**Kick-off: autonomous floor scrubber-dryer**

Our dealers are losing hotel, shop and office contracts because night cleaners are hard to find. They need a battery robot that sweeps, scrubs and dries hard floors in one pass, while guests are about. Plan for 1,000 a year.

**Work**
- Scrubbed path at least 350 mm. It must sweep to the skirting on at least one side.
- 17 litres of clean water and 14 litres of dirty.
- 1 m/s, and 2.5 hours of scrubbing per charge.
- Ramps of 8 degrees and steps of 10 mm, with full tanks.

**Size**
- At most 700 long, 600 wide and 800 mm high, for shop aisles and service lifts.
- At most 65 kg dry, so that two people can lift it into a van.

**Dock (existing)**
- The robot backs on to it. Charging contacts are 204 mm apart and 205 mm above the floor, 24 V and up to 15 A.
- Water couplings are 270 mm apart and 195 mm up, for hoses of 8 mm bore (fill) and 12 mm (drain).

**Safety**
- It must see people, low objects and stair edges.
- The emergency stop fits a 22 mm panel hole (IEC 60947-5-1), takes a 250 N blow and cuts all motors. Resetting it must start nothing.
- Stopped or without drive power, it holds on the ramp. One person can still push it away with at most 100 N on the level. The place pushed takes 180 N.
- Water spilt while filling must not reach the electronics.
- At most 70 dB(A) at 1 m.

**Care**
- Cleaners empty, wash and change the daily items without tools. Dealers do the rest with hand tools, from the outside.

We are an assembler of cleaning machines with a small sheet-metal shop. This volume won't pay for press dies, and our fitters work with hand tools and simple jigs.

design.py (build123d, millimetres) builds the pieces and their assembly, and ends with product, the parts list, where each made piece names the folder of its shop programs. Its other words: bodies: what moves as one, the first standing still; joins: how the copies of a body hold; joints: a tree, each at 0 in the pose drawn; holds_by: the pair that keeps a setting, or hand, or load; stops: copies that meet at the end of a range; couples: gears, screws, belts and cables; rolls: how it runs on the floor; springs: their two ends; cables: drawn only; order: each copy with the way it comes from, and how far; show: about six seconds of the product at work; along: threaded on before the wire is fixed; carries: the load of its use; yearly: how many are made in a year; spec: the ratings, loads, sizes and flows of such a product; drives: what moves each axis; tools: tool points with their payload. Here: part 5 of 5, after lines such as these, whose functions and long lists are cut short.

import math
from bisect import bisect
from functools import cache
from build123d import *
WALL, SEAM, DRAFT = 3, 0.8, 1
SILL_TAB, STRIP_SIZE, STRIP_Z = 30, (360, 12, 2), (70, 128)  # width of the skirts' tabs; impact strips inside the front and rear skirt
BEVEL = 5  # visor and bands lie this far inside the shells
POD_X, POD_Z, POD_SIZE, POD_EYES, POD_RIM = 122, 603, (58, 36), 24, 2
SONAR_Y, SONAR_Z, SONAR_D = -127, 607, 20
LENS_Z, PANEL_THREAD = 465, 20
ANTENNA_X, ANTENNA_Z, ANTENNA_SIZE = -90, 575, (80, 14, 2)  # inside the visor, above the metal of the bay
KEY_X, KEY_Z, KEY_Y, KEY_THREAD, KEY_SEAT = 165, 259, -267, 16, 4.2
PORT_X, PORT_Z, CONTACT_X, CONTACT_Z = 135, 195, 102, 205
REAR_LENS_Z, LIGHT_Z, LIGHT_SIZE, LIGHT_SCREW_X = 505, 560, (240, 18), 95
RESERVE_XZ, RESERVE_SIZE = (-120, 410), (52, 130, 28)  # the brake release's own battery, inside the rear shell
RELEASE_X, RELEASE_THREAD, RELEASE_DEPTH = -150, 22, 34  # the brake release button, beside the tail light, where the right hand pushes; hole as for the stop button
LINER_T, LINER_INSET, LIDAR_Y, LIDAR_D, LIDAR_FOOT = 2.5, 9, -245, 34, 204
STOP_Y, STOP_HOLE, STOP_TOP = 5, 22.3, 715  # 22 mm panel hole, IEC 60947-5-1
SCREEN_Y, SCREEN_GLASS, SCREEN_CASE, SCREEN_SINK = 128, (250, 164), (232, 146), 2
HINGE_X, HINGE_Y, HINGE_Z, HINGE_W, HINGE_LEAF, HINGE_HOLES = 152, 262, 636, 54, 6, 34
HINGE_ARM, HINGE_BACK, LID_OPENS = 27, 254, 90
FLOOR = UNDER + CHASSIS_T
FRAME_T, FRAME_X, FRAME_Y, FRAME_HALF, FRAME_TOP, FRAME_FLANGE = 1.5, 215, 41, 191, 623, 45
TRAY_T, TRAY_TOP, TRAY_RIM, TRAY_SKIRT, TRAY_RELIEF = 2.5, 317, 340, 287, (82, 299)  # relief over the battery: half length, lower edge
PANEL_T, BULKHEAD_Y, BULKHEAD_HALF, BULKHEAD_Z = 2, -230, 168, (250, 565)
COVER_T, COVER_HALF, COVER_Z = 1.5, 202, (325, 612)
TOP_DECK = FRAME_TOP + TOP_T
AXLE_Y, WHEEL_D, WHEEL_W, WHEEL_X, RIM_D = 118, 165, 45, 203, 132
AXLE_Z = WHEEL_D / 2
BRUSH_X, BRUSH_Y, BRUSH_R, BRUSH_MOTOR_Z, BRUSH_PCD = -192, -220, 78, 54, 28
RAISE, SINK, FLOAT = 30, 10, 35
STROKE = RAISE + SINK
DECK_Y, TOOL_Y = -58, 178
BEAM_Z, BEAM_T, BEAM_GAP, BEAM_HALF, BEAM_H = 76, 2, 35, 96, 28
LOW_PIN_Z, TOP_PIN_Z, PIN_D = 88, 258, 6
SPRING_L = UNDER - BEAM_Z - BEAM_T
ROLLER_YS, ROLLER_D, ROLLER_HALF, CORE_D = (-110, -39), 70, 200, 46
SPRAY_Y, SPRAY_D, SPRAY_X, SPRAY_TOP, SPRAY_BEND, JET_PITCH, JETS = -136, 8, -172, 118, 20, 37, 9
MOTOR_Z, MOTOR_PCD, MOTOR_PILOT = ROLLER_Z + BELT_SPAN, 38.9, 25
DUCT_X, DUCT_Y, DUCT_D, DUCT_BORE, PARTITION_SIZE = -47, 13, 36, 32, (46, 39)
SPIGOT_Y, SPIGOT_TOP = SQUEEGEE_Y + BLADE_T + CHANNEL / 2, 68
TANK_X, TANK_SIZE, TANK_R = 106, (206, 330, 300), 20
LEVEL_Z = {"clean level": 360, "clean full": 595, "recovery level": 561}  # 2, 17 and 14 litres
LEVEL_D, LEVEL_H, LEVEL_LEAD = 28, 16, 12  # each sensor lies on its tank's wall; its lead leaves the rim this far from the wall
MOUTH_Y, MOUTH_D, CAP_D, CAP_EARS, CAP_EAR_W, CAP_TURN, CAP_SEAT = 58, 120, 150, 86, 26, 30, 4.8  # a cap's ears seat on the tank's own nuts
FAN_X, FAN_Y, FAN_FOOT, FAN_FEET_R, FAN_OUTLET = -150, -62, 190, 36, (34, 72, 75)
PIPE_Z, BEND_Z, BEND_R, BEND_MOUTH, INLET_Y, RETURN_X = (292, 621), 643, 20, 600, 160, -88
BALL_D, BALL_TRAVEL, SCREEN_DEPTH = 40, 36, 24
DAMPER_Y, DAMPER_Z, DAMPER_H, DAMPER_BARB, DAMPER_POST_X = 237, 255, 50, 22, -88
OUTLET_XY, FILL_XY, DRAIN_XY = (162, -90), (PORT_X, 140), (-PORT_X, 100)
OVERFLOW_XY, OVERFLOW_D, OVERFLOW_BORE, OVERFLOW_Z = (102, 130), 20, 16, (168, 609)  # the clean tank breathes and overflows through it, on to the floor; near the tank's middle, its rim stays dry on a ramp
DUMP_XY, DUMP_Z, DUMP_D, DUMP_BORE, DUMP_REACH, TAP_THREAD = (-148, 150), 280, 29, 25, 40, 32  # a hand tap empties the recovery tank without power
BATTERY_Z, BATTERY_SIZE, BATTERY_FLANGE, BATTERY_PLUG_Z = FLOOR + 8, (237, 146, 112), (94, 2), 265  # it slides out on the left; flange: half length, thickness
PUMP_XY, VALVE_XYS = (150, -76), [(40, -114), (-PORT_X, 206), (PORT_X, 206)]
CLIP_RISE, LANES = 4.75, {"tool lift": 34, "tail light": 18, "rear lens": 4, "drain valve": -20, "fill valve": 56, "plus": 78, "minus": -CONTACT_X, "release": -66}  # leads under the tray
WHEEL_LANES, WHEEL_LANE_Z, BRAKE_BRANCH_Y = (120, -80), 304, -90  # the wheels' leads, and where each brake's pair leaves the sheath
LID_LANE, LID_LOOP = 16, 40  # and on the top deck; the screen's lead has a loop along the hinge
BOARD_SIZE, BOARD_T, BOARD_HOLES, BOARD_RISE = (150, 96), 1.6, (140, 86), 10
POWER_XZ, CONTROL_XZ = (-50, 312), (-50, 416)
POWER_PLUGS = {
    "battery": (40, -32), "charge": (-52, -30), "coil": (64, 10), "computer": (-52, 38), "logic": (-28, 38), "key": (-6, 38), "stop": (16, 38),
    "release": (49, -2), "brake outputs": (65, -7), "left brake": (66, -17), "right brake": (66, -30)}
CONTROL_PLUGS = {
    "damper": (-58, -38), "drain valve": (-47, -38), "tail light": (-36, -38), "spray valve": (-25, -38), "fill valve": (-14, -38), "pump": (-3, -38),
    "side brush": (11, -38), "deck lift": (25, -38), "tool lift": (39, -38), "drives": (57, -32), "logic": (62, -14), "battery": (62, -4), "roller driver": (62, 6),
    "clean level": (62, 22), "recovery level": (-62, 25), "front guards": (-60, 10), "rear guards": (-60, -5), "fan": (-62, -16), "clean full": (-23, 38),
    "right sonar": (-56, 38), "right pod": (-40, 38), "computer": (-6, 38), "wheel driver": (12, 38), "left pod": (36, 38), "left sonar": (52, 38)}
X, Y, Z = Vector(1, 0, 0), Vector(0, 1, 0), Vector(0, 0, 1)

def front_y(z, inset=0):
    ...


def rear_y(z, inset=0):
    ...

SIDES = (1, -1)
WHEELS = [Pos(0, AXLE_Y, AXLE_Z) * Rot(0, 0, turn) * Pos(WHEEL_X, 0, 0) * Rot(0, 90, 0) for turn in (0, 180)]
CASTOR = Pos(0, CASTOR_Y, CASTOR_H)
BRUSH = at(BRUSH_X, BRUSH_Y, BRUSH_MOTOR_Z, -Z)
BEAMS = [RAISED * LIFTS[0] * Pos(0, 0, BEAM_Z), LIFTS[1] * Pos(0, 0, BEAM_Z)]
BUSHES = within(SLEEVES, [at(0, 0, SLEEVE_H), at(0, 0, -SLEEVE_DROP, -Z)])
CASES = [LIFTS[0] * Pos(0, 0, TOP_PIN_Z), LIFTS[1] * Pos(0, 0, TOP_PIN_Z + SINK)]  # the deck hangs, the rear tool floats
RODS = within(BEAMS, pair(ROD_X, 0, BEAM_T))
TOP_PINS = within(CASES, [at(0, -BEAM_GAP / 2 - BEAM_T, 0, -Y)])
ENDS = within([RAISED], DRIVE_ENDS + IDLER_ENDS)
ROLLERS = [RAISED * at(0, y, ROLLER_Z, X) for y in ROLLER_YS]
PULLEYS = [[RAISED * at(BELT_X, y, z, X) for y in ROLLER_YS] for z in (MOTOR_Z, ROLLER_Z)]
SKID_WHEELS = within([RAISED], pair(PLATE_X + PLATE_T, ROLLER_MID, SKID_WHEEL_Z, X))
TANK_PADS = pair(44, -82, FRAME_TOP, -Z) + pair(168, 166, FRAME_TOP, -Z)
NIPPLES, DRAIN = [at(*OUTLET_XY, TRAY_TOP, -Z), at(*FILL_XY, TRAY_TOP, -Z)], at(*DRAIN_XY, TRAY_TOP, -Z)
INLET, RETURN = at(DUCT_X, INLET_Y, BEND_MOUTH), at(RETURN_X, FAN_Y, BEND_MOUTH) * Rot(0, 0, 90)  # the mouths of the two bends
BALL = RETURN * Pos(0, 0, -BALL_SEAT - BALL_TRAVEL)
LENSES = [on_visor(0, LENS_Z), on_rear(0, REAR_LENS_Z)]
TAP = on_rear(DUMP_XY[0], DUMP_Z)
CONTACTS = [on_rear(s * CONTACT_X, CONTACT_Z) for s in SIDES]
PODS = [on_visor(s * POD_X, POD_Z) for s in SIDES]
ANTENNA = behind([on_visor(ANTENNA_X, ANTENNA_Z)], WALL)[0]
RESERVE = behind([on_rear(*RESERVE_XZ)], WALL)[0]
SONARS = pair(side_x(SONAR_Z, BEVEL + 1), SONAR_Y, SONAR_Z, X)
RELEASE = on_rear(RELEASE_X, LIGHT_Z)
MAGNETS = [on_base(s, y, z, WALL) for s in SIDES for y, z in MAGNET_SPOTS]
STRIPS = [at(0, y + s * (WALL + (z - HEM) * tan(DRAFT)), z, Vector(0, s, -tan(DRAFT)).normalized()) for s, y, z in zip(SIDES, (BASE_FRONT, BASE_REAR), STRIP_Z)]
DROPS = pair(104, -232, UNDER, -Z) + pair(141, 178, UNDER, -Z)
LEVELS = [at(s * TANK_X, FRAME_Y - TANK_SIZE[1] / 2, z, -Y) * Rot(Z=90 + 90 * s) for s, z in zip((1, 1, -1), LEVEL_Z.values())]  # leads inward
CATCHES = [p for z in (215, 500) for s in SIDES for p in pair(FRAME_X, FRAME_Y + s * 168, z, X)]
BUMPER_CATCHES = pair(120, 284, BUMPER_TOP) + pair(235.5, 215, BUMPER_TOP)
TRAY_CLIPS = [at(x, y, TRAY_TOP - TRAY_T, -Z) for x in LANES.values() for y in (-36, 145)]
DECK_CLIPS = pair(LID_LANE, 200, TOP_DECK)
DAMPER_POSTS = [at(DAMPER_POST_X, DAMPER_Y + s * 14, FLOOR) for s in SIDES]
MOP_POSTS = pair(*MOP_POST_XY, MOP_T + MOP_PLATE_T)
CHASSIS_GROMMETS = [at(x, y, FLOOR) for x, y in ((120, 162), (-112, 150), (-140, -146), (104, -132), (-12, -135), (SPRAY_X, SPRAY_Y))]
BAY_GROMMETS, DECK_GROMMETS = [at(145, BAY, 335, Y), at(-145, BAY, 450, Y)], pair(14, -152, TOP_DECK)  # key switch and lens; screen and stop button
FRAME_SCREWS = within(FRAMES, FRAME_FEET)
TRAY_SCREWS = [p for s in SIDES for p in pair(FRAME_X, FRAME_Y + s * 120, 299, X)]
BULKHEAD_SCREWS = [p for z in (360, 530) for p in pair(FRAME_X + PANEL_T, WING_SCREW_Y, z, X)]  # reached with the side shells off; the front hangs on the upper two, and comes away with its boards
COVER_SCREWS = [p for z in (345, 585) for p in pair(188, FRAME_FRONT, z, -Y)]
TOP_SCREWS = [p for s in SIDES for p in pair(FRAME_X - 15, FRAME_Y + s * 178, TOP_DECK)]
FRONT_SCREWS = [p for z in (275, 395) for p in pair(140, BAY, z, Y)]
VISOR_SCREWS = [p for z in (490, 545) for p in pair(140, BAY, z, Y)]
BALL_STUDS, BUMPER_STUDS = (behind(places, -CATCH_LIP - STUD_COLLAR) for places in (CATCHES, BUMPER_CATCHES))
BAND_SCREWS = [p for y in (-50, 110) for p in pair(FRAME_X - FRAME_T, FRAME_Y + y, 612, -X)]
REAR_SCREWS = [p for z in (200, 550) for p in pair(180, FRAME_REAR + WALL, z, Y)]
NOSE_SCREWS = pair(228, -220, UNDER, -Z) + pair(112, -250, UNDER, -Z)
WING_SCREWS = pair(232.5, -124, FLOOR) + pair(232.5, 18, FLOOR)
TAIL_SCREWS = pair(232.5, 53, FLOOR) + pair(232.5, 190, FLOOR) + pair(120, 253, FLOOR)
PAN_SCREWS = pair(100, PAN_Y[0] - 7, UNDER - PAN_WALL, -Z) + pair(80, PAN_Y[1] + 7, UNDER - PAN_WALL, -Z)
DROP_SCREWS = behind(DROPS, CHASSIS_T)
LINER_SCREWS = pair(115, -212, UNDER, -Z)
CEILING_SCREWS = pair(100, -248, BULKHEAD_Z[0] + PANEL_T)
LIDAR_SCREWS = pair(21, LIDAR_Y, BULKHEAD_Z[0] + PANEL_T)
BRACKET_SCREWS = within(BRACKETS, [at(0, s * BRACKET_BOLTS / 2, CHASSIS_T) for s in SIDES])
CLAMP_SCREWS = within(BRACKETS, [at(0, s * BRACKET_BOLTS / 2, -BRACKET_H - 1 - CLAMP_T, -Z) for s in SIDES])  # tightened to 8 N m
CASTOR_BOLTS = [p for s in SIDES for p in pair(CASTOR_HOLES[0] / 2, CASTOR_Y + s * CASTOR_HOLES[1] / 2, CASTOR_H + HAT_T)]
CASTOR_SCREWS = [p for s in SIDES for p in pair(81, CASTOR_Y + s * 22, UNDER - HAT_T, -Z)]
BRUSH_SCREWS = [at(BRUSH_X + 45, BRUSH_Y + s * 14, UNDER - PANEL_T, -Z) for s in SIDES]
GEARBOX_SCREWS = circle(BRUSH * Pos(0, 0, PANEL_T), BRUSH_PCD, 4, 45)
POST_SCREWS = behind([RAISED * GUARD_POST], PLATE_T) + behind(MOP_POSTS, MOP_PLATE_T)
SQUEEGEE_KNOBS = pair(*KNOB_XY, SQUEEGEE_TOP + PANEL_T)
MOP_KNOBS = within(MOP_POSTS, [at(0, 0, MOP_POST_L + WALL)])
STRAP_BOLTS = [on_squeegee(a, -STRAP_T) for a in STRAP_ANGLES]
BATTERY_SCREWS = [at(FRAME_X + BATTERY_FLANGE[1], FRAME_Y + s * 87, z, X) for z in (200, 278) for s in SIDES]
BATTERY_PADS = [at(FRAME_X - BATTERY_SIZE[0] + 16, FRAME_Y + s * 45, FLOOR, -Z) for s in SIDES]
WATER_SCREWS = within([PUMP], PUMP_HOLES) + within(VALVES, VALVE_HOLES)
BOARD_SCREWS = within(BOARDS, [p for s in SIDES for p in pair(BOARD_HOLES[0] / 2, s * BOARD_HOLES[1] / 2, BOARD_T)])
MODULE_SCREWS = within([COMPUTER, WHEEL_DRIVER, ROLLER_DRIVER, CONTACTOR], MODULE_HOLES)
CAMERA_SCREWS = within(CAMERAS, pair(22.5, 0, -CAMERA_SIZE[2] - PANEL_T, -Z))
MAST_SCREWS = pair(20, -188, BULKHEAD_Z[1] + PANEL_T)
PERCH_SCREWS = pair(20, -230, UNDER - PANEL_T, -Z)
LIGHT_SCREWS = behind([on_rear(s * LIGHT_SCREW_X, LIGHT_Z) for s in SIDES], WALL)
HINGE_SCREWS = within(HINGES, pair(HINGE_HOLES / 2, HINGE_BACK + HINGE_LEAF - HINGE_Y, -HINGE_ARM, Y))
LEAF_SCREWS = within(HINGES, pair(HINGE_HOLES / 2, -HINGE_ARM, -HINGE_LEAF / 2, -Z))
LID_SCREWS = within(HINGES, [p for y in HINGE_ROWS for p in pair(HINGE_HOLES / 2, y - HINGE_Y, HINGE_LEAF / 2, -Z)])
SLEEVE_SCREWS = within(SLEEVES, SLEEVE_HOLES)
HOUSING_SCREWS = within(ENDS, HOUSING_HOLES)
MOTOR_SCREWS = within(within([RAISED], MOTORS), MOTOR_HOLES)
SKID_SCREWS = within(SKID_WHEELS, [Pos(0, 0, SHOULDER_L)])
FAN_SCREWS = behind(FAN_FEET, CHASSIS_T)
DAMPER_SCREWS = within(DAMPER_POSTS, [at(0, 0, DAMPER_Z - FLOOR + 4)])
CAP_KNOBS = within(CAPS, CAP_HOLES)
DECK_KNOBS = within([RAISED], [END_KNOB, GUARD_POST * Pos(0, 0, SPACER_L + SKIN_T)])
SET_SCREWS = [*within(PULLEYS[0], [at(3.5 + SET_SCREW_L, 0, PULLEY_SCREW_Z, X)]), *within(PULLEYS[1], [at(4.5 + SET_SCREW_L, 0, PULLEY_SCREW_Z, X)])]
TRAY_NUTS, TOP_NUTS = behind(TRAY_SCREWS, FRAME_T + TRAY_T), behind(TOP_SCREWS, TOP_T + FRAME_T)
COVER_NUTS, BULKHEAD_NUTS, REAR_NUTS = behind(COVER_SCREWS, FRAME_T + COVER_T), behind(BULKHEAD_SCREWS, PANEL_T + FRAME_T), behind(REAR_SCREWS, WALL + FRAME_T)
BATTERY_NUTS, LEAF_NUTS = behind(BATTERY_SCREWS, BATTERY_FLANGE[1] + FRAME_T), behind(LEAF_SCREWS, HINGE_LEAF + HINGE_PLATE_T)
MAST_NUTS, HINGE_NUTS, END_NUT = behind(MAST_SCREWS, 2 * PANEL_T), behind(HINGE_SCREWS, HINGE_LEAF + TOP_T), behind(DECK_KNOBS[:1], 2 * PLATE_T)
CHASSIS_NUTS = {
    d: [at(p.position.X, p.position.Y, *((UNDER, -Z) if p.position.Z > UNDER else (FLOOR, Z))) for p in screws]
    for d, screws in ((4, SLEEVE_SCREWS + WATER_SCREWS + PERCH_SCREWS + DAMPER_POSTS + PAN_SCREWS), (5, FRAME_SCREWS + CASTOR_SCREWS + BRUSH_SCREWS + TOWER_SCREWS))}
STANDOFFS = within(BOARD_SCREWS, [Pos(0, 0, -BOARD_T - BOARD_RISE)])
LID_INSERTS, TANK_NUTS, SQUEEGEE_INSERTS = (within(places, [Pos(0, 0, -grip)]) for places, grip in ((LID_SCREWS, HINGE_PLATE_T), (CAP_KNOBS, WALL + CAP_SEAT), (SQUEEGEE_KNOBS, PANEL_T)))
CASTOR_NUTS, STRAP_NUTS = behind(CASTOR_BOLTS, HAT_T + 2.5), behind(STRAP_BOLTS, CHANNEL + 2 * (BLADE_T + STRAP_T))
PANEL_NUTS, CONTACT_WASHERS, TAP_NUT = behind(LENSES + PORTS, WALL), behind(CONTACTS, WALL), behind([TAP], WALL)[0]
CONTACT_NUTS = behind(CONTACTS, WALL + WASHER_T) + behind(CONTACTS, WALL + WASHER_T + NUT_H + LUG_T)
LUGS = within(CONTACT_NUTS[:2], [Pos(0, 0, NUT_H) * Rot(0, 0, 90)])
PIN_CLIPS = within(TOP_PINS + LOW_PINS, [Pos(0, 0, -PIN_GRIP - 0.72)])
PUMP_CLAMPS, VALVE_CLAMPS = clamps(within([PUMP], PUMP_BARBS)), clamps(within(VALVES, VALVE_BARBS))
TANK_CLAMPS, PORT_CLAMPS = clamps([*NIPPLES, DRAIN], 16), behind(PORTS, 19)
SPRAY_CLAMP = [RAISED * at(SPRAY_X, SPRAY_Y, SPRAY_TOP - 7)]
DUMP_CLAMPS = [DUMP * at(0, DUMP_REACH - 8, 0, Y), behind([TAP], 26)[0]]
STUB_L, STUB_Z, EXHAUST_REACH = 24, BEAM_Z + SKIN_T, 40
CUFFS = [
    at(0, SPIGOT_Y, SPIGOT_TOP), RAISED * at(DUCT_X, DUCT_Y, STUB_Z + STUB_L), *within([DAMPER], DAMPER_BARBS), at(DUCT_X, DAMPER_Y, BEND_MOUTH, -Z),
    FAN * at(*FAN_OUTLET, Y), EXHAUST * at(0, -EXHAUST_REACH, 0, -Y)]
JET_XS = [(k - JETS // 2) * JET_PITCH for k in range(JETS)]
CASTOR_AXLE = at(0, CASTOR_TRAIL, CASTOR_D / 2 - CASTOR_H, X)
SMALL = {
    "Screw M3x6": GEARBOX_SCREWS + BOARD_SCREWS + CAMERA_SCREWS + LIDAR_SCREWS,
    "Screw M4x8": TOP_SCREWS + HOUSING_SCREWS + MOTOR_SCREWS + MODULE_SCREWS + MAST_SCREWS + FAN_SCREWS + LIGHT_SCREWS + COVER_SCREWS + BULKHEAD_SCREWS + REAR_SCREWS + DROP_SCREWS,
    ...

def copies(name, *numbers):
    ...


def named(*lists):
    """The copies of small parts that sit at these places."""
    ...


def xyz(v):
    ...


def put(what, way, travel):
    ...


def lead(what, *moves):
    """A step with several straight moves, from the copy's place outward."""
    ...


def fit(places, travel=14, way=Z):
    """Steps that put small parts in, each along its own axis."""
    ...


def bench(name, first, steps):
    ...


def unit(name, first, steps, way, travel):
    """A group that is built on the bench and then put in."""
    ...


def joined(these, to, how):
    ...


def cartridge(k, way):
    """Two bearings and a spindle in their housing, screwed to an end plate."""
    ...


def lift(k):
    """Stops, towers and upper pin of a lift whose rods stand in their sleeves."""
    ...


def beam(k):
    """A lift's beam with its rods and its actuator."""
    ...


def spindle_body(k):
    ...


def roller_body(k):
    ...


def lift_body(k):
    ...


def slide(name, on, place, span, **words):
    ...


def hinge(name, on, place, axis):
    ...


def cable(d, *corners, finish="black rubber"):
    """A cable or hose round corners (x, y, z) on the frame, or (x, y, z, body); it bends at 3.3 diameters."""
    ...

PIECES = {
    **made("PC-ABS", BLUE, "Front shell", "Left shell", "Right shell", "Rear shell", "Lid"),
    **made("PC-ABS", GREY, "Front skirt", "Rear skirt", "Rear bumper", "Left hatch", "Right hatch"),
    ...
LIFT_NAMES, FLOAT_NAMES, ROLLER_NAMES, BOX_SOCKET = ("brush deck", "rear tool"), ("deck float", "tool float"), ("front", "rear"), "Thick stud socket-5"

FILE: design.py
BODIES = {
    "frame": ["Chassis-1"],
    "left wheel": ["Hub rotor-1", "Hub tyre-1"],
    "right wheel": ["Hub rotor-2", "Hub tyre-2"],
    "castor swivel": ["Castor fork-1"],
    "castor wheel": ["Castor wheel-1"],
    "side brush": ["Brush shaft-1", "Side brush-1"],
    **{name: [f"Actuator case-{k + 1}", *named([TOP_PINS[k], PIN_CLIPS[k]])] for k, name in enumerate(FLOAT_NAMES)},
    "brush deck": [
        "Deck hood-1", "Drive plate-1", "Idler frame-1", "End plate-1", "Belt guard-1", "Spray bar-1", "Duct stub-1", "Box rail-1", "Box stud-1", "Dust partition-1", "Spacer-1", *lift_body(0),
        *copies("Bearing housing", 1, 2, 3, 4), *copies("Outer ring", *range(1, 9)), *copies("Roller motor", 1, 2), *copies("Belt", 1, 2),
        *named(HOUSING_SCREWS, MOTOR_SCREWS, DECK_KNOBS, END_NUT, POST_SCREWS[:1], SMALL["Dowel"], SKID_SCREWS, SPRAY_CLAMP, CUFFS[1:2]), "Dust box-1", BOX_SOCKET],
    "left skid wheel": ["Skid wheel-1"],
    "right skid wheel": ["Skid wheel-2"],
    "front roller": roller_body(0),
    "rear roller": roller_body(1),
    "front idler": spindle_body(2),
    "rear idler": spindle_body(3),
    "front rotor": ["Roller motor shaft-1", "Motor pulley-1", *named(SET_SCREWS[:1])],
    "rear rotor": ["Roller motor shaft-2", "Motor pulley-2", *named(SET_SCREWS[1:2])],
    "rear tool": [
        "Tool carrier-1", "Squeegee body-1", "Front blade-1", "Rear blade-1", "Front strap-1", "Rear strap-1", "Mop plate-1", "Mop-1", *lift_body(1),
        *named(MOP_POSTS, POST_SCREWS[1:], CUFFS[:1], MOP_KNOBS, SQUEEGEE_KNOBS, SQUEEGEE_INSERTS, STRAP_BOLTS, STRAP_NUTS)],
    "lid": ["Lid-1", "Touch screen-1", "Stop switch-1", "Stop button-1", "Stop switch nut-1", *copies("Hinge leaf", 1, 2), *copies("Hinge plate", 1, 2), *named(LID_SCREWS, LID_INSERTS, LEAF_SCREWS, LEAF_NUTS)],
    "float ball": ["Float ball-1"],
}

JOINS = [
    *joined(["Cross member-1", *named(*CHASSIS_NUTS.values())], "Chassis-1", "weld"),
    *joined(["Drive plate-1", "Idler frame-1", "Spray bar-1", "Dust partition-1", "Box rail-1"], "Deck hood-1", "weld"),
    *joined(["Spray bar-1", "Box rail-1", "Box stud-1"], "Drive plate-1", "weld"),
    ["Duct stub-1", "Dust partition-1", "weld"],
    *joined(named(END_NUT, SMALL["Dowel"]), "Idler frame-1", "weld"),
    *[[stud, socket, "snap"] for stud, socket in zip([*named(BALL_STUDS, BUMPER_STUDS), "Box stud-1"], [*named(CATCHES, BUMPER_CATCHES), BOX_SOCKET])],
    *joined([*named(NIPPLES), "Overflow pipe-1", *copies("Sensor holder", 1, 2)], "Clean tank-1", "weld"),
    *joined(["Drain nipple-1", "Dump elbow-1", "Standpipe-1", "Return bend-1", "Inlet elbow-1", "Sensor holder-3"], "Recovery tank-1", "weld"),
    ["Return bend-1", "Standpipe-1", "weld"],
    *joined(["Exhaust elbow-1", "Chassis-1"], "Exhaust grommet-1", "press"),
    ["Screen collar-1", "Solids screen-1", "press"],  # both collars come fitted
    ["Filter collar-1", "Air filter-1", "press"],
    ["Screen collar-1", "Inlet elbow-1", "press"],
    ["Filter collar-1", "Return bend-1", "press"],
    *[[cuff, spigot, "press"] for cuff, spigot in zip(named(CUFFS), ("Squeegee body-1", "Duct stub-1", *3 * ["Dust damper-1"], "Inlet elbow-1", "Suction fan-1", "Exhaust elbow-1"))],
    *[[clamp, barb, "clamp"] for clamp, barb in zip(named(TANK_CLAMPS, PUMP_CLAMPS, VALVE_CLAMPS, PORT_CLAMPS, SPRAY_CLAMP, DUMP_CLAMPS), (
        "Tank nipple-1", "Tank nipple-2", "Drain nipple-1", *2 * ["Water pump-1"], *2 * ["Water valve-1"], *2 * ["Drain valve-1"], *2 * ["Water valve-2"],
        "Fill coupling-1", "Drain coupling-1", "Spray bar-1", "Dump elbow-1", "Dump tap-1"))],
    *joined(named(TANK_NUTS[:2]), "Clean tank-1", "crimp"),
    *joined(named(TANK_NUTS[2:]), "Recovery tank-1", "crimp"),
    *joined(named(LID_INSERTS), "Lid-1", "press"),  # knurled and melted in
    *joined(named(SQUEEGEE_INSERTS), "Squeegee body-1", "press"),  # knurled and melted in
    *joined(named(TRAY_NUTS), "Tank tray-1", "press"),
    *joined(named(MAST_NUTS, STANDOFFS), "Bulkhead-1", "press"),
    *joined(named(COVER_NUTS), "Board cover-1", "press"),
    *joined(named(TOP_NUTS[::2], BULKHEAD_NUTS[::2], REAR_NUTS[::2], BATTERY_NUTS), "Side frame-1", "press"),
    *joined(named(TOP_NUTS[1::2], BULKHEAD_NUTS[1::2], REAR_NUTS[1::2]), "Side frame-2", "press"),
    *[[nut_, f"Hinge plate-{k // 2 + 1}", "press"] for k, nut_ in enumerate(named(LEAF_NUTS))],
    *joined(named(HINGE_NUTS), "Top deck-1", "press"),
    *[[f"Guide bush-{k + 1}", f"Guide sleeve-{k // 2 + 1}", "press"] for k in range(8)],
    *[[f"Inner ring-{k + 1}", f"{'Drive' if k < 4 else 'Idler'} spindle-{k // 2 % 2 + 1}", "press"] for k in range(8)],
    *[[f"Cross pin-{k}", f"Drive spindle-{k}", "press"] for k in (1, 2)],
    *joined(named(PODS, SONARS), "Visor-1", "glue"),
    *joined(["Camera hood-1", "Antenna-1"], "Visor-1", "glue"),
    ["Touch screen-1", "Lid-1", "glue"],
    ["Reserve battery-1", "Rear shell-1", "glue"],  # hook tape, so that dealers can change it
    ["Brush shaft-1", "Side brush-1", "snap"],
    ["Exhaust foam-1", "Silencer pan-1", "glue"],
    ["Impact strip-1", "Front skirt-1", "glue"],
    ["Impact strip-2", "Rear skirt-1", "glue"],
    *joined(named(BATTERY_PADS), "Chassis-1", "glue"),
    ["Mop-1", "Mop plate-1", "glue"],  # hook tape, from which the pad pulls off
    *joined(copies("Hatch keeper", 1, 2), "Front skirt-1", "glue"),
    *[[f"Level sensor-{k}", f"Sensor holder-{k}", "press"] for k in (1, 2, 3)],
    *joined(copies("Lid buffer", 1, 2, 3, 4) + named(DECK_CLIPS, TANK_PADS), "Top deck-1", "glue"),
    *joined(named(TRAY_CLIPS), "Tank tray-1", "glue"),
    *joined(["Standpipe-1", "Suction fan-1"], "Pipe gasket-1", "press"),  # stretched over the pipe, and pushed into the fan's socket
    *[[f"Cap gasket-{k}", f"Tank cap-{k}", "glue"] for k in (1, 2)],
    *joined(named(MAGNETS[:4]), "Left hatch-1", "glue"),
    *joined(named(MAGNETS[4:]), "Right hatch-1", "glue"),
    *joined(named(MAGNETS[:4]), "Hatch keeper-1", "magnet"),
    *joined(named(MAGNETS[4:]), "Hatch keeper-2", "magnet"),
]

ORDER = [
    {"put": ["Chassis-1"]}, *put("Cross member-1", Z, 30), *fit(CHASSIS_NUTS[4] + CHASSIS_NUTS[5]), *fit(CHASSIS_GROMMETS), *put("Exhaust grommet-1", Z, 14),
    *fit(BATTERY_PADS, 14, -Z), *fit(DROPS), *fit(DROP_SCREWS),
    *unit("low camera", "Camera perch-1", put("Depth camera-2", -Y, 20) + fit(CAMERA_SCREWS[2:]), -Z, 40), *fit(PERCH_SCREWS),
    *unit("rear skirt", "Rear skirt-1", fit(BUMPER_STUDS) + put("Impact strip-2", -Y, 10), Y, 260), *fit(TAIL_SCREWS),
    *put(copies("Wheel bracket", 1, 2), -Z, 150), *fit(BRACKET_SCREWS, 22),
    *[step for k in (1, 2) for step in put([f"Hub {part}-{k}" for part in ("stator", "brake", "rotor", "tyre")], -Z, 170)],
    *put(copies("Clamp bar", 1, 2), -Z, 60), *fit(CLAMP_SCREWS, 32),
    *unit("silencer", "Silencer pan-1", [lead("Exhaust foam-1", Y * 6, Z * 120)], -Z, 150), *fit(PAN_SCREWS),
    *unit("castor", "Castor plate-1", put(["Castor top-1", "Castor fork-1", "Castor wheel-1"], -Z, 30) + fit(CASTOR_BOLTS, 22) + fit(CASTOR_NUTS), -Z, 150), *fit(CASTOR_SCREWS),
    *unit("brush drive", "Brush bracket-1", put(["Brush gear motor-1", "Brush shaft-1"], Z, 30) + fit(GEARBOX_SCREWS), -Z, 150), *fit(BRUSH_SCREWS),
    *put(copies("Guide sleeve", 1, 2, 3, 4), Z, 80), *fit(SLEEVE_SCREWS), *fit(BUSHES),
    *unit("fan", "Suction fan-1", put(copies("Fan mount", 1, 2, 3), -Z, 10) + fit(CUFFS[6:7], 22), Z, 100), *fit(FAN_SCREWS),
    *unit("exhaust", "Exhaust elbow-1", fit(CUFFS[7:], 22), Z, 30),
    *unit("rear tool", "Tool carrier-1", [*beam(1), *put(copies("Tool spring", 1, 2), Z, 180)], -Z, 250),
    *lift(1),
    *unit("squeegee", "Squeegee body-1", [  # it comes out the same way, with the bumper off and the thumb screws eased
        *fit(SQUEEGEE_INSERTS), *put(["Front blade-1", "Rear blade-1"], -Z, 40), *put(["Front strap-1", "Rear strap-1"], -Z, 40), *fit(STRAP_BOLTS, 42), *fit(STRAP_NUTS),
        *fit(SQUEEGEE_KNOBS), *fit(CUFFS[:1], 22),
        *unit("mop", "Mop plate-1", fit(MOP_POSTS) + fit(POST_SCREWS[1:]) + put("Mop-1", -Z, 60), -Z, 60), *fit(MOP_KNOBS)], Y, 110),
    bench("bumper", "Rear bumper-1", fit(BUMPER_CATCHES)), lead("@bumper", Z * -14, Y * 150),
    *unit("brush deck", "Deck hood-1", [
        *unit("drive plate", "Drive plate-1", put("Spacer-1", X, 10) + fit(POST_SCREWS[:1]), X, 20), *put("Idler frame-1", -X, 20), *put("Box rail-1", -Z, 70), *put("Box stud-1", -X, 10), *put("Spray bar-1", Z, 20),
        *put("Dust partition-1", Z, 20), *put("Duct stub-1", Z, 20), *fit(SMALL["Dowel"] + END_NUT), *fit(SPRAY_CLAMP + CUFFS[1:2], 22),
        *beam(0), *put("Skid wheel-1", Z, 20), *fit(SKID_SCREWS[:1], 32), *cartridge(0, -X), *cartridge(1, -X),
        *[step for k in (1, 2) for step in put([f"Roller motor-{k}", f"Roller motor shaft-{k}"], -X, 28)], *fit(MOTOR_SCREWS),
        *put(copies("Motor pulley", 1, 2) + copies("Roller pulley", 1, 2), X, 25), *fit(SET_SCREWS[:4], 8),
        {"put": copies("Belt", 1, 2), "in_place": "wound"},  # each is endless and goes on with its pulleys
        *put("Belt guard-1", X, 30), *fit(DECK_KNOBS[1:])], -Z, 290),
    *lift(0),
    *unit("front skirt", "Front skirt-1", put("Hatch keeper-1", -X, 10) + put("Hatch keeper-2", X, 10) + put("Impact strip-1", Y, 10), -Y, 360), *fit(NOSE_SCREWS + WING_SCREWS),
    *put("Slot floor-1", Z, 40), *fit(LINER_SCREWS),
    # Side brush, rollers, end plate and dust box go in through the right hatch, as they do in service
    *put("Side brush-1", -Z, 30),
    *put(copies("Roller brush", 1, 2), -X, 460),
    *unit("idler end", "End plate-1", put("Skid wheel-2", Z, 20) + fit(SKID_SCREWS[1:], 32) + cartridge(2, X) + cartridge(3, X), -X, 90), *fit(DECK_KNOBS[:1], 50),
    *unit("dust box", "Dust box-1", put(BOX_SOCKET, X, 10), -X, 460),
    *unit("pump", "Water pump-1", fit(PUMP_CLAMPS), Z, 140), *unit("spray valve", "Water valve-1", fit(VALVE_CLAMPS[:2]), Z, 140),
    *unit("drain valve", "Drain valve-1", fit(VALVE_CLAMPS[2:4]), Z, 140), *unit("fill valve", "Water valve-2", fit(VALVE_CLAMPS[4:]), Z, 140), *fit(WATER_SCREWS, 140),
    *fit(DAMPER_POSTS), *unit("damper", "Dust damper-1", fit(CUFFS[2:5], 22), Z, 100), *fit(DAMPER_SCREWS),
    *[step for k, side in enumerate(SIDES) for step in (
        bench(f"side frame {k + 1}", f"Side frame-{k + 1}", fit(TOP_NUTS[k::2] + BULKHEAD_NUTS[k::2] + REAR_NUTS[k::2] + BATTERY_NUTS * (1 - k) + CATCHES[k::2])),
        lead(f"@side frame {k + 1}", Z * 6, X * side * 70))], *fit(FRAME_SCREWS, 460),
    *unit("tray", "Tank tray-1", fit(TRAY_NUTS + TRAY_CLIPS), Z, 340), *fit(TRAY_SCREWS),
    *unit("board cover", "Board cover-1", fit(COVER_NUTS), Z, 310), *fit(COVER_SCREWS),
    *put("Left band-1", X, 40), *put("Right band-1", -X, 40), *fit(BAND_SCREWS),
    *unit("clean tank", "Clean tank-1", fit(NIPPLES) + fit(TANK_NUTS[:2] + TANK_CLAMPS[:2], 22) + put("Overflow pipe-1", -Z, 300)
          + put(copies("Sensor holder", 1, 2), -Y, 10) + put(copies("Level sensor", 1, 2), -Y, 20), Z, 470),
    *unit("recovery tank", "Recovery tank-1", [
        *put(["Drain nipple-1", "Dump elbow-1"], -Z, 14), *fit(TANK_NUTS[2:] + TANK_CLAMPS[2:] + DUMP_CLAMPS[:1], 22), *put("Standpipe-1", -Z, 310), *put("Pipe gasket-1", -Z, 30),
        *put(["Inlet elbow-1", "Return bend-1"], Z, 30), *fit(CUFFS[5:6], 22), *put("Sensor holder-3", -Y, 10), *put("Level sensor-3", -Y, 20)], Z, 370),
    *unit("top deck", "Top deck-1", fit(HINGE_NUTS + DECK_GROMMETS + DECK_CLIPS + TANK_PADS) + put(copies("Lid buffer", 1, 2, 3, 4), Z, 10), Z, 70), *fit(TOP_SCREWS),
    *[lead(parts, Z * -12, Vector(-TANK_X - p.position.X, MOUTH_Y - p.position.Y), Z * 120)  # both through the tank's mouth
      for parts, p in ((["Solids screen-1", "Screen collar-1"], INLET), (["Air filter-1", "Filter collar-1", "Float ball-1"], RETURN))],
    *[step for k in (1, 2) for step in unit(f"cap {k}", f"Tank cap-{k}", put(f"Cap gasket-{k}", -Z, 18), Z, 25)], *fit(CAP_KNOBS, 22),
    *unit("lid", "Lid-1", [
        *fit(LID_INSERTS), *[step for k in (0, 1) for step in unit(f"hinge plate {k + 1}", f"Hinge plate-{k + 1}", fit(LEAF_NUTS[2 * k:2 * k + 2]), -Z, 20)], *fit(LID_SCREWS),
        *[step for k in (1, 2) for step in put([f"Hinge base-{k}", f"Hinge leaf-{k}"], -Z, 20)], *fit(LEAF_SCREWS),
        *put("Touch screen-1", Z, 25), *put(["Stop switch-1", "Stop button-1"], Z, 45), *put("Stop switch nut-1", -Z, 45)], Z, 60), *fit(HINGE_SCREWS),
    *unit("rear shell", "Rear shell-1", [
        *put(["Fill coupling-1", "Drain coupling-1", "Dump tap-1"], TAP.z_axis.direction, 40), *fit(LENSES[1:] + CONTACTS, 30), *fit(PANEL_NUTS[1:] + CONTACT_WASHERS, 30),
        *put("Dump tap nut-1", -TAP.z_axis.direction, 36), *fit(PORT_CLAMPS + DUMP_CLAMPS[1:]),
        *put(["Brake release switch-1", "Brake release button-1"], RELEASE.z_axis.direction, 40), *put("Release switch nut-1", -RELEASE.z_axis.direction, 40),
        *fit(CONTACT_NUTS[:2]), *fit(LUGS), *fit(CONTACT_NUTS[2:]), *put("Tail light-1", Y, 10), *fit(LIGHT_SCREWS),
        *put("Reserve battery-1", RESERVE.z_axis.direction, 20)], Y, 60), *fit(REAR_SCREWS, 50),
    *unit("front", "Bulkhead-1", [
        *fit(MAST_NUTS + STANDOFFS + BAY_GROMMETS), *put(["Power board-1", "Control board-1"], Y, 20), *fit(BOARD_SCREWS),
        *put(["Computer-1", "Wheel driver-1", "Roller driver-1", "Relay box-1"], Y, 70), *fit(MODULE_SCREWS),
        *put("Lidar-1", -Z, 20), *fit(LIDAR_SCREWS), *put("Slot ceiling-1", -Z, 40), *fit(CEILING_SCREWS),
        *unit("high camera", "Camera mast-1", put("Depth camera-1", -Y, 20) + fit(CAMERA_SCREWS[:2]), Z, 20), *fit(MAST_SCREWS),
        *unit("front shell", "Front shell-1", put("Key switch-1", -Y, 30) + put("Key switch nut-1", Y, 25), -Y, 100), *fit(FRONT_SCREWS),
        *unit("visor", "Visor-1", [
            *put("Camera hood-1", -Y, 20), *[step for k in (1, 2) for step in put([f"Twin sensor-{k}", *copies("Sensor ring", 2 * k - 1, 2 * k)], PODS[0].z_axis.direction, 20)],
            *fit(SONARS + LENSES[:1], 20), *fit(PANEL_NUTS[:1], 20), *put("Antenna-1", ANTENNA.z_axis.direction, 10)], -Y, 230),
        *fit(VISOR_SCREWS)], -Y, 260), *fit(BULKHEAD_SCREWS, 40),
    *put("Battery-1", X, 270), *fit(BATTERY_SCREWS, 40),  # it needs only the left shell off
    *unit("left shell", "Left shell-1", fit(BALL_STUDS[::2]), X, 40), *unit("right shell", "Right shell-1", fit(BALL_STUDS[1::2]), -X, 40),
    *unit("left hatch", "Left hatch-1", fit(MAGNETS[:4], 5, -Z), X, 20), *unit("right hatch", "Right hatch-1", fit(MAGNETS[4:], 5, -Z), -X, 20),
]

DECK, TOOL = "brush deck", "rear tool"
RED, HOSE, CLEAR_HOSE = "red rubber", "grey plastic", "white plastic"
PADS = BULKHEAD_Y + BOARD_RISE + BOARD_T  # the boards' faces
LANE, TOP_LANE = TRAY_TOP - TRAY_T - CLIP_RISE, TOP_DECK + CLIP_RISE  # between battery and tray, and on the top deck


def plug(x, z, lane, face=PADS):
    """The start of a cable: out of a board or case in the bay, to the lane that it runs in."""
    return (x, face, z), (x, lane, z)


def power(socket, lane):
    return plug(*(a + b for a, b in zip(POWER_XZ, POWER_PLUGS[socket])), lane)


def control(socket, lane):
    return plug(*(a + b for a, b in zip(CONTROL_XZ, CONTROL_PLUGS[socket])), lane)


def lane(name, front, rear):
    return (LANES[name], front, LANE), (LANES[name], rear, LANE)


def wheel_lane(k, front, rear):
    return (WHEEL_LANES[k], front, WHEEL_LANE_Z), (WHEEL_LANES[k], rear, WHEEL_LANE_Z)


def brake_pair(k, *corners):
    """A brake's two cores: round these corners to its wheel's lead, and on inside that sheath to the hub."""
    cores = cable(3, *corners, *wheel_lane(k, BRAKE_BRANCH_Y - 15, BRAKE_BRANCH_Y))
    cores["through"] += [[body, point, way] for body, point, way in WHEEL_LEADS[k]["through"] if point[1] > BRAKE_BRANCH_Y]
    return cores


def level_lead(place, x, lane):
    """The end of a level sensor's lead: under the board cover at x, up in front of the tank, and into the sensor's rim."""
    p, y, under = place.position, place.position.Y - LEVEL_LEAD, COVER_Z[0] - 7
    return (x, lane, under + 30), (x, lane, under), (x, y, under), (x, y, p.Z), (p.X - math.copysign(LEVEL_D / 2, p.X), y, p.Z)


WHEEL_LEADS = [
    cable(8, (123, -210, 505), (152, -210, 505), (152, -185, WHEEL_LANE_Z), *wheel_lane(0, -110, 162), (120, 162, 130), (112, AXLE_Y, AXLE_Z), (146, AXLE_Y, AXLE_Z)),  # left wheel
    cable(8, *plug(35, 500, -163, -196), (WHEEL_LANES[1], -163, 375), *wheel_lane(1, -163, 105), (-112, 150, 245), (-112, 150, 130), (-112, AXLE_Y, AXLE_Z), (-146, AXLE_Y, AXLE_Z)),  # right wheel
]

# Supply rails
#   24 V (29.4 V full) from the battery to the relay box and its bolted 80 A fuse: 16 A on average, 38 A rated, 76 A peak. No drive current crosses a board.
#   24 V drives, through the relay box's two contactors in series and its fuses: wheel driver (2 x 6.5 A, 40 A fuse), roller driver (2 x 5 A, 20 A), suction fan (11 A, 15 A), control board's outputs (4 A, 7.5 A).
#   24 V to the power board, ahead of the contactors (25 A fuse). The charging contacts, 15 A, reach it through a fuse and an ideal diode, so they are dead outward; the dock knows them by a resistor.
#   24 V brake release, ahead of contactors, key and stop button, through a 2 A fuse of its own, the reserve battery's diode and both contacts of the release button: the two brake coils (1 A).
#   24 V logic, through a 5 A fuse and the key switch: converters, controller, and the two contactors' coils (0.25 A).
#   The coils are fed through both contacts of the stop button and a self-holding relay. Only the key's start position sets that relay, through both contactors' mirror contacts:
#   releasing the button starts nothing. If one contactor welds, the other cuts the drives, and the next start is barred. The computer stays on.
#   12 V, 3 A, from the power board: computer and touch screen.  5 V, 3 A, from the power board: the computer's USB ports.
#   5 V, 1 A, and 3.3 V on the control board: controller and sensors.
# Loads and inputs
#   Hub motors with their encoders: wheel driver, one cable each. The brakes close when the drives' rail falls: 2 x 8 N m against 2 x 5.0 on 8 degrees.
#   Hub brakes: a pair in each of these cables branches to the power board, where diodes feed it from the wheel driver's brake output or from the release button.
#   Push mode: while that button is held the brakes are open, with the key off or the stop button down too, and the motors stay dead. Let go, and they close.
#   The controller stops work with a tenth of the charge left for it; once the pack has shut itself off, the reserve battery in the button's lead feeds it.
#   Roller motors with their Hall sensors: roller driver, one cable each.  Suction fan: the control board's PWM output, which is held low during a reset.
#   Side brush and lift actuators: the control board's three bridges, limited to 2 A, 1 A and 0.5 A.  Pump, three valves, damper, tail light: its six protected low-side switches.
#   Ultrasonic, level and drop sensors, impact strips: the control board's inputs, as are the battery's, the dock's and the drives' voltage and the stop button.
#   Lidar, depth and wide-angle cameras, screen: the computer's USB ports.  Antenna: its coaxial socket.  Computer, control board, both drivers and the battery's gauge share a CAN line.
# Leads to the bay have a service loop, and water hoses run on over their barbs; both are drawn short
CABLES = [
    cable(12, (226, FRAME_Y - 64, BATTERY_PLUG_Z), (226, -76, BATTERY_PLUG_Z), (106, -135, 282), (106, -183, 284), finish=RED),  # battery to relay box
    cable(3, (226, FRAME_Y - 64, 250), (226, -68, 250), (92, -68, 250), (8, -166, 305), *control("battery", -166)[::-1]),  # the battery's CAN
    cable(7, *power("battery", -156), *plug(56, 300, -156, -183)[::-1], finish=RED),  # charging and logic
    cable(7, *plug(102, 336, -159, -183), *plug(102, 490, -159, -196)[::-1], finish=RED),  # on to the wheel driver
    cable(6, *plug(84, 336, -162, -183), *plug(84, 385, -162, -198)[::-1], finish=RED),  # on to the roller driver
    cable(5, *plug(60, 338, -165, -183), *control("drives", -165)[::-1], finish=RED),
    cable(6, *plug(62, 284, -162, -183), (20, -135, 296), (-95, -135, 296), (-118, -104, 262), finish=RED),  # suction fan
    cable(3, *control("fan", -175), (-112, -175, 305), (-128, -134, 268), (-135, -112, 265)),
    cable(3, *power("coil", -172), *plug(60, 322, -172, -183)[::-1]),
    cable(5, *power("computer", -172), *plug(-102, 490, -172, -190)[::-1]),
    cable(3, *power("logic", -196), *control("logic", -196)[::-1]),
    cable(4, *control("computer", -175), *plug(-56, 490, -175, -190)[::-1]),  # CAN
    cable(4, *control("wheel driver", -180), *plug(20, 490, -180, -196)[::-1]),
    cable(4, *control("roller driver", -182), *plug(52, 432, -182, -198)[::-1]),
    *WHEEL_LEADS,
    cable(4, *power("brake outputs", -190), (30, -190, 340), (30, -190, 450), *plug(48, 484, -166, -196)[::-1]),  # from the wheel driver
    brake_pair(0, *power("left brake", -180), (30, -150, 310), (100, -140, 310)),
    brake_pair(1, *power("right brake", -180), (10, -145, 270), (-40, -110, 280)),
    cable(4, *power("release", -195), (-20, -160, 296), *lane("release", -110, 190), (-85, 225, LANE),
          (RESERVE_XZ[0], 218, 370), tuple((RESERVE * Pos(0, -40, RESERVE_SIZE[2])).position)),  # to the reserve battery
    cable(4, tuple((RESERVE * Pos(0, 40, RESERVE_SIZE[2])).position), (RESERVE_XZ[0], 216, 450),
          *((RELEASE_X, 214, z) for z in (490, LIGHT_Z)), (RELEASE_X, rear_y(LIGHT_Z, RELEASE_DEPTH), LIGHT_Z)),  # and on to the brake release button
    cable(6, *plug(118, 380, -172, -198), (128, -172, 280), (107, -132, 240), (107, -132, 132), (64, -140, 132), (64, -98, 129, DECK), (126, -98, 129, DECK)),  # front roller, with a loop for the deck's travel
    cable(6, *plug(118, 400, -162, -198), (136, -162, 280), (101, -132, 240), (101, -132, 150), (104, -90, 150, DECK), (104, ROLLER_YS[1], MOTOR_Z + RAISE, DECK), (126, ROLLER_YS[1], MOTOR_Z + RAISE, DECK)),  # rear roller
    cable(4, *control("side brush", -190), (-138, -190, 290), (-140, -140, 245), (-140, -146, 160), (BRUSH_X, -180, 162), (BRUSH_X, BRUSH_Y, 162), (BRUSH_X, BRUSH_Y, 146)),

    cable(4, *control("deck lift", -178), (-25, -178, 305), (34, -100, 300), (34, DECK_Y, 275, FLOAT_NAMES[0]), (34, DECK_Y, TOP_PIN_Z - 10, FLOAT_NAMES[0])),
    cable(4, *control("tool lift", -174), (-11, -174, LANE), *lane("tool lift", -60, TOOL_Y), (34, TOOL_Y, TOP_PIN_Z + SINK - 10, FLOAT_NAMES[1])),
    cable(3, *control("pump", -170), (-53, -170, 302), (135, -110, 296), (142, -49, 245), (142, -49, 218)),
    cable(3, *control("spray valve", -168), (-75, -168, 296), (*VALVE_XYS[0], 275), (*VALVE_XYS[0], 239)),
    cable(3, *control("drain valve", -176), (-97, -176, LANE), *lane("drain valve", -100, 156), (-110, 156, 304), (-112, 196, 280), (-124, VALVE_XYS[1][1], 262), (-124, VALVE_XYS[1][1], FLOOR + 74)),
    cable(3, *control("fill valve", -178), (-64, -178, LANE), *lane("fill valve", -100, 185), (*VALVE_XYS[2], 280), (*VALVE_XYS[2], FLOOR + 64)),
    cable(3, *control("damper", -180), (-108, -180, 305), (46, -100, 305), (46, DAMPER_Y, 305), (30, DAMPER_Y, 283), (DUCT_X + DAMPER_H / 2 + 27, DAMPER_Y, 283)),
    # Drop sensors and impact strips share one plug for the front and one for the rear, and loop through
    *[cable(3, *control("front guards", y), (-130, y, 300), (x, -135, 255), (x, -135, 163), (s * 104, -175, 163), (s * 104, -224, 163)) for s, x, y in ((-1, -16, -184), (1, -8, -188))],
    cable(3, (112, -232, 163), (135, -232, 163), (135, -280, 150), (135, -280, STRIP_Z[0]), (135, STRIPS[0].position.Y + STRIP_SIZE[2], STRIP_Z[0])),
    cable(3, *control("rear guards", -186), (-124, -186, 300), (-88, -125, 297), (-88, 100, 297), (-117, 152, 235), (-117, 152, 163), (-135, 172, 163)),
    cable(3, (-135, 184, 163), (-110, 206, 140), (110, 206, 140), (135, 184, 163)),
    cable(3, (141, 186, 163), (160, 215, 145), (160, 275, STRIP_Z[1]), (160, STRIPS[1].position.Y - STRIP_SIZE[2], STRIP_Z[1])),
    cable(3, *control("tail light", -172), (-86, -172, LANE), *lane("tail light", -60, 222), (40, 228, LIGHT_Z), (40, rear_y(LIGHT_Z), LIGHT_Z)),
    *[cable(6, *power("charge", -150), *lane(pole, -60, 256), tuple((lug * Pos(18, 0, 2.75)).position)) for pole, lug in zip(("plus", "minus"), LUGS)],
    cable(3, *power("key", -200), (10, -200, 364), (145, -200, 364), (145, -212, 335), (145, -242, 335), (KEY_X, -236, 290), (KEY_X, -234, KEY_Z), (KEY_X, KEY_Y + 22, KEY_Z)),
    cable(5, *power("stop", -157), (-14, -152, 598), (-14, -152, 650), (-LID_LANE, -100, TOP_LANE), (-LID_LANE, 236, TOP_LANE), (-LID_LANE, 236, 665, "lid"), (-LID_LANE, 50, 661, "lid"), (-38, STOP_Y, 655, "lid"), (-10, STOP_Y, 655, "lid")),
    cable(5, *plug(-8, 545, -158, -190), (14, -152, 598), (14, -152, 650), (LID_LANE, -100, TOP_LANE), (LID_LANE, 240, TOP_LANE), (LID_LANE + LID_LOOP, 240, TOP_LANE),
          (LID_LANE + LID_LOOP, 240, 675, "lid"), (LID_LANE, 240, 675, "lid"), (LID_LANE, SCREEN_Y + SCREEN_CASE[1] / 2, 675, "lid")),  # touch screen
    cable(4, *plug(-90, 484, -168, -190), (-128, -168, 440), (-128, -200, 245), (0, -200, 241), (0, LIDAR_Y + 18, 241)),  # lidar
    cable(4, *plug(-30, 545, -158, -190), (-38, -158, 590), (-38, -226, 606)),  # high camera
    cable(3, *plug(ANTENNA_X, 545, -158, -190), (ANTENNA_X, -158, ANTENNA_Z), (ANTENNA_X, front_y(ANTENNA_Z, BEVEL + WALL + ANTENNA_SIZE[2]), ANTENNA_Z)),  # antenna
    cable(4, *plug(-75, 484, -154, -190), (-75, -154, 300), (-12, -135, 245), (-12, -135, 152), (38, -215, 150), (38, -258, 150), (38, -258, 167.5)),  # low camera
    cable(4, *plug(-112, 520, -174, -190), (-145, -174, 450), (-145, -245, 450), (-10, -246, LENS_Z)),  # front lens
    cable(4, *plug(-66, 484, -160, -190), (-62, -160, LANE), *lane("rear lens", -60, 224), (0, 228, REAR_LENS_Z), (0, rear_y(REAR_LENS_Z, 17), REAR_LENS_Z)),  # rear lens
    *[cable(3, *control(f"{side} pod", -158), (s * 135, -158, 560), (s * 135, -158, POD_Z), (s * POD_X, -215, POD_Z), (s * POD_X, front_y(POD_Z, BEVEL + 15.5), POD_Z)) for s, side in zip(SIDES, ("left", "right"))],
    *[cable(3, *control(f"{side} sonar", -162), (s * 150, -162, 560), (s * 165, -175, SONAR_Z), (s * 222, -165, SONAR_Z), (s * 222, SONAR_Y - SONAR_D / 2, SONAR_Z)) for s, side in zip(SIDES, ("left", "right"))],
    *[cable(3, *control(name, -158), *level_lead(p, x, -158)) for name, p, x in zip(LEVEL_Z, LEVELS, (42, 34, -64))],
    cable(DUCT_D, (0, SPIGOT_Y, SPIGOT_TOP, TOOL), (0, SPIGOT_Y, SPIGOT_TOP + 32, TOOL), (DUCT_X, DAMPER_Y, DAMPER_Z - DAMPER_BARB - 32), (DUCT_X, DAMPER_Y, DAMPER_Z - DAMPER_BARB), finish=HOSE),  # stretch hose from the squeegee
    cable(DUCT_D, (DUCT_X, DUCT_Y, STUB_Z + RAISE + STUB_L, DECK), (DUCT_X, DUCT_Y, DAMPER_Z + DAMPER_H / 2), tuple(CUFFS[3].position), finish=HOSE),  # stretch hose from the dust box
    *[cable(DUCT_D, tuple(a.position), tuple(b.position), finish=HOSE) for a, b in (CUFFS[4:6], CUFFS[6:8])],  # damper to tank, and fan to silencer
    cable(10, (*OUTLET_XY, TRAY_TOP - 27), (*OUTLET_XY, FLOOR + 61), finish=CLEAR_HOSE),  # tank to pump
    cable(10, (113, -114, 195), (70, -114, 195), finish=CLEAR_HOSE),  # pump to valve
    cable(10, (10, -114, 195), (-40, -114, 195), (-100, SPRAY_Y, 255), (SPRAY_X, SPRAY_Y, 255), (SPRAY_X, SPRAY_Y, SPRAY_TOP + RAISE, DECK), finish=CLEAR_HOSE),  # valve to spray bar
    *[hose for d, (x, y) in ((10, FILL_XY), (16, DRAIN_XY)) for hose in (  # filling and draining, each through its valve
        cable(d, (x, y, TRAY_TOP - 27), (x, y, PORT_Z), (x, 176, PORT_Z), finish=CLEAR_HOSE), cable(d, (x, 236, PORT_Z), (x, rear_y(PORT_Z, 26), PORT_Z), finish=CLEAR_HOSE))],
    cable(DUMP_D + 3, (DUMP_XY[0], DUMP_XY[1] + DUMP_REACH, DUMP_Z), (DUMP_XY[0], rear_y(DUMP_Z, 34), DUMP_Z), finish=CLEAR_HOSE),  # to the hand tap
]

FLOWS = [
    {"of": "water", "bar": 0.1, "in": [*FILL_XY, TRAY_TOP - 24], "out": [*OUTLET_XY, TRAY_TOP - 24], "bore": 5},  # through the clean tank
    {"of": "water", "bar": 0.1, "in": [*FILL_XY, TRAY_TOP + 20], "out": [*OVERFLOW_XY, OVERFLOW_Z[0] + 3], "bore": 10},  # its overflow
    {"of": "water", "bar": 1, "in": [SPRAY_X, SPRAY_Y, SPRAY_TOP + RAISE - 3], "out": [JET_XS[4], SPRAY_Y, BEAM_Z + RAISE + 0.5], "bore": 0.8},  # through the spray bar
    {"of": "water", "bar": 0.1, "in": [-TANK_X, MOUTH_Y, TRAY_TOP + 20], "out": [*DRAIN_XY, TRAY_TOP - 24], "bore": 9},  # out of the recovery tank, at the dock
    {"of": "water", "bar": 0.1, "in": [-TANK_X, MOUTH_Y, TRAY_TOP + 20], "out": [DUMP_XY[0], DUMP_XY[1] + DUMP_REACH - 3, DUMP_Z], "bore": 22},  # and by hand
    {"of": "air", "bar": 0.15, "in": [DUCT_X, DAMPER_Y, BEND_MOUTH + 3], "out": [FAN_X, FAN_Y, PIPE_Z[0] + 3], "open": {"float ball": 0}, "shut": {"float ball": BALL_TRAVEL}, "bore": 2},  # through screen, recovery tank and filter
]
product = {
    "name": "Autonomous floor scrubber-dryer",
    "yearly": 1000,
    "pieces": PIECES,
    "bodies": BODIES,
    "joins": JOINS,
    "joints": [
        hinge("left wheel", "frame", WHEELS[0], X),
        hinge("right wheel", "frame", WHEELS[1], X),
        hinge("castor swivel", "frame", CASTOR, Z),
        hinge("castor wheel", "castor swivel", CASTOR * CASTOR_AXLE, X),
        hinge("side brush", "frame", BRUSH, Z),
        slide("deck float", "frame", CASES[0], [0, FLOAT], after={"brush deck": -STROKE}, holds_by="load"),
        slide("brush deck", "deck float", BEAMS[0], [-STROKE, 0]),
        slide("tool float", "frame", CASES[1], [-SINK, FLOAT - SINK], after={"rear tool": SINK}, holds_by="load"),
        slide("rear tool", "tool float", BEAMS[1], [0, STROKE], after={"tool float": -SINK}),
        *[hinge(f"{side} skid wheel", "brush deck", p, X) for side, p in zip(("left", "right"), SKID_WHEELS)],
        slide("float ball", "frame", BALL, [0, BALL_TRAVEL], holds_by="load"),
        *[hinge(f"{name} roller", "brush deck", p, X) for name, p in zip(ROLLER_NAMES, ROLLERS)],
        *[hinge(f"{name} idler", "brush deck", p, X) for name, p in zip(ROLLER_NAMES, ENDS[2:])],
        *[hinge(f"{name} rotor", "brush deck", p, X) for name, p in zip(ROLLER_NAMES, PULLEYS[0])],
        {**hinge("lid", "frame", Pos(0, HINGE_Y, HINGE_Z), -X), "range": [0, LID_OPENS], "holds_by": ["Hinge base-1", "Hinge leaf-1"]},
    ],
    "stops": [
        *[{"joint": "deck float", "at": end, "between": ["Lift pin-1", "Lift tower-1"]} for end in (0, FLOAT)],
        {"joint": "brush deck", "at": -STROKE, "between": ["Washer M6-1", "Guide bush-1"]},
        {"joint": "brush deck", "at": 0, "between": ["Actuator rod-1", "Actuator case-1"]},
        *[{"joint": "tool float", "at": end, "between": ["Lift pin-2", "Lift tower-3"]} for end in (-SINK, FLOAT - SINK)],
        {"joint": "rear tool", "at": 0, "between": ["Washer M6-3", "Guide bush-5"]},
        {"joint": "rear tool", "at": STROKE, "between": ["Actuator rod-2", "Actuator case-2"]},
        {"joint": "float ball", "at": BALL_TRAVEL, "between": ["Float ball-1", "Air filter-1"]},
        {"joint": "lid", "at": 0, "between": ["Lid-1", "Lid buffer-1"]},
        {"joint": "lid", "at": LID_OPENS, "between": ["Hinge leaf-1", "Hinge base-1"]},
    ],
    "springs": [{"copy": f"Tool spring-{k}", "from": ["rear tool", xyz(p.position)], "to": ["frame", xyz(p.position + Z * SPRING_L)]} for k, p in enumerate(RODS[2:], 1)],
    "couples": [{"follows": f"{name} rotor", "drive": f"{name} roller", "between": [f"Motor pulley-{k}", f"Roller pulley-{k}"], "belt": f"Belt-{k}"} for k, name in enumerate(ROLLER_NAMES, 1)],
    "drives": [
        *[{"joint": f"{side} wheel", "by": [f"Hub stator-{k}", f"Hub rotor-{k}"], "rated": 5.5, "peak": 16, "speed": 695, "brake": True} for k, side in enumerate(("left", "right"), 1)],
        {"joint": "side brush", "by": ["Brush gear motor-1", "Brush shaft-1"], "rated": 0.9, "peak": 2, "speed": 1200},
        *[{"joint": f"{name} roller", "by": [f"Roller motor-{k}", f"Roller motor shaft-{k}"], "rated": 0.9, "peak": 1.8, "speed": 6000} for k, name in enumerate(ROLLER_NAMES, 1)],
        *[{"joint": name, "by": [f"Actuator case-{k}", f"Actuator rod-{k}"], "rated": rated, "peak": peak, "speed": 10, "brake": True}  # the screw locks itself
          for k, name, rated, peak in zip((1, 2), LIFT_NAMES, (500, 200), (600, 250))],  # the rear tool's current is limited
    ],
    "rolls": {"along": [0, -1, 0], "wheels": [["left wheel", "Hub tyre-1"], ["right wheel", "Hub tyre-2"], ["castor wheel", "Castor wheel-1"]]},
    "tools": [{"on": "Tank tray-1", "at": [0, FRAME_Y, TRAY_TOP], "payload_kg": 31}],  # both tanks full
    "carries": [{"on": ["Clean tank-1"], "newtons": 170}, {"on": ["Recovery tank-1"], "newtons": 140}],  # 17 and 14 litres
    "cables": CABLES,
    "order": ORDER,
    "show": [
        {"move": {"brush deck": -RAISE}, "seconds": 0.6},
        {"move": {"brush deck": -STROKE, "deck float": SINK}, "seconds": 0.2},
        {"move": {"roll": 600, "side brush": 1800, "front roller": 3600, "rear roller": -3600}, "seconds": 3, "steady": True},
        {"move": {"brush deck": -RAISE, "deck float": 0, "rear tool": SINK, "tool float": -SINK}, "seconds": 0.2},
        {"move": {"brush deck": 0, "rear tool": STROKE}, "seconds": 0.6},
        {"move": {"lid": LID_OPENS}, "seconds": 1},
        {"move": {"lid": 0}, "seconds": 0.8},
    ],
    "spec": {"size": [595, 540, 715], "grams": 50000, "volts": 24, "watts": 387, "run_hours": 2.5, "flows": FLOWS,
             "loads": [{"on": "Stop button-1", "newtons": 250, "way": [0, 0, -1]}, {"on": "Brake release switch-1", "newtons": 180, "way": [0, -1, 0]}, {"in": "Recovery tank-1", "bar": 0.15}]},
}
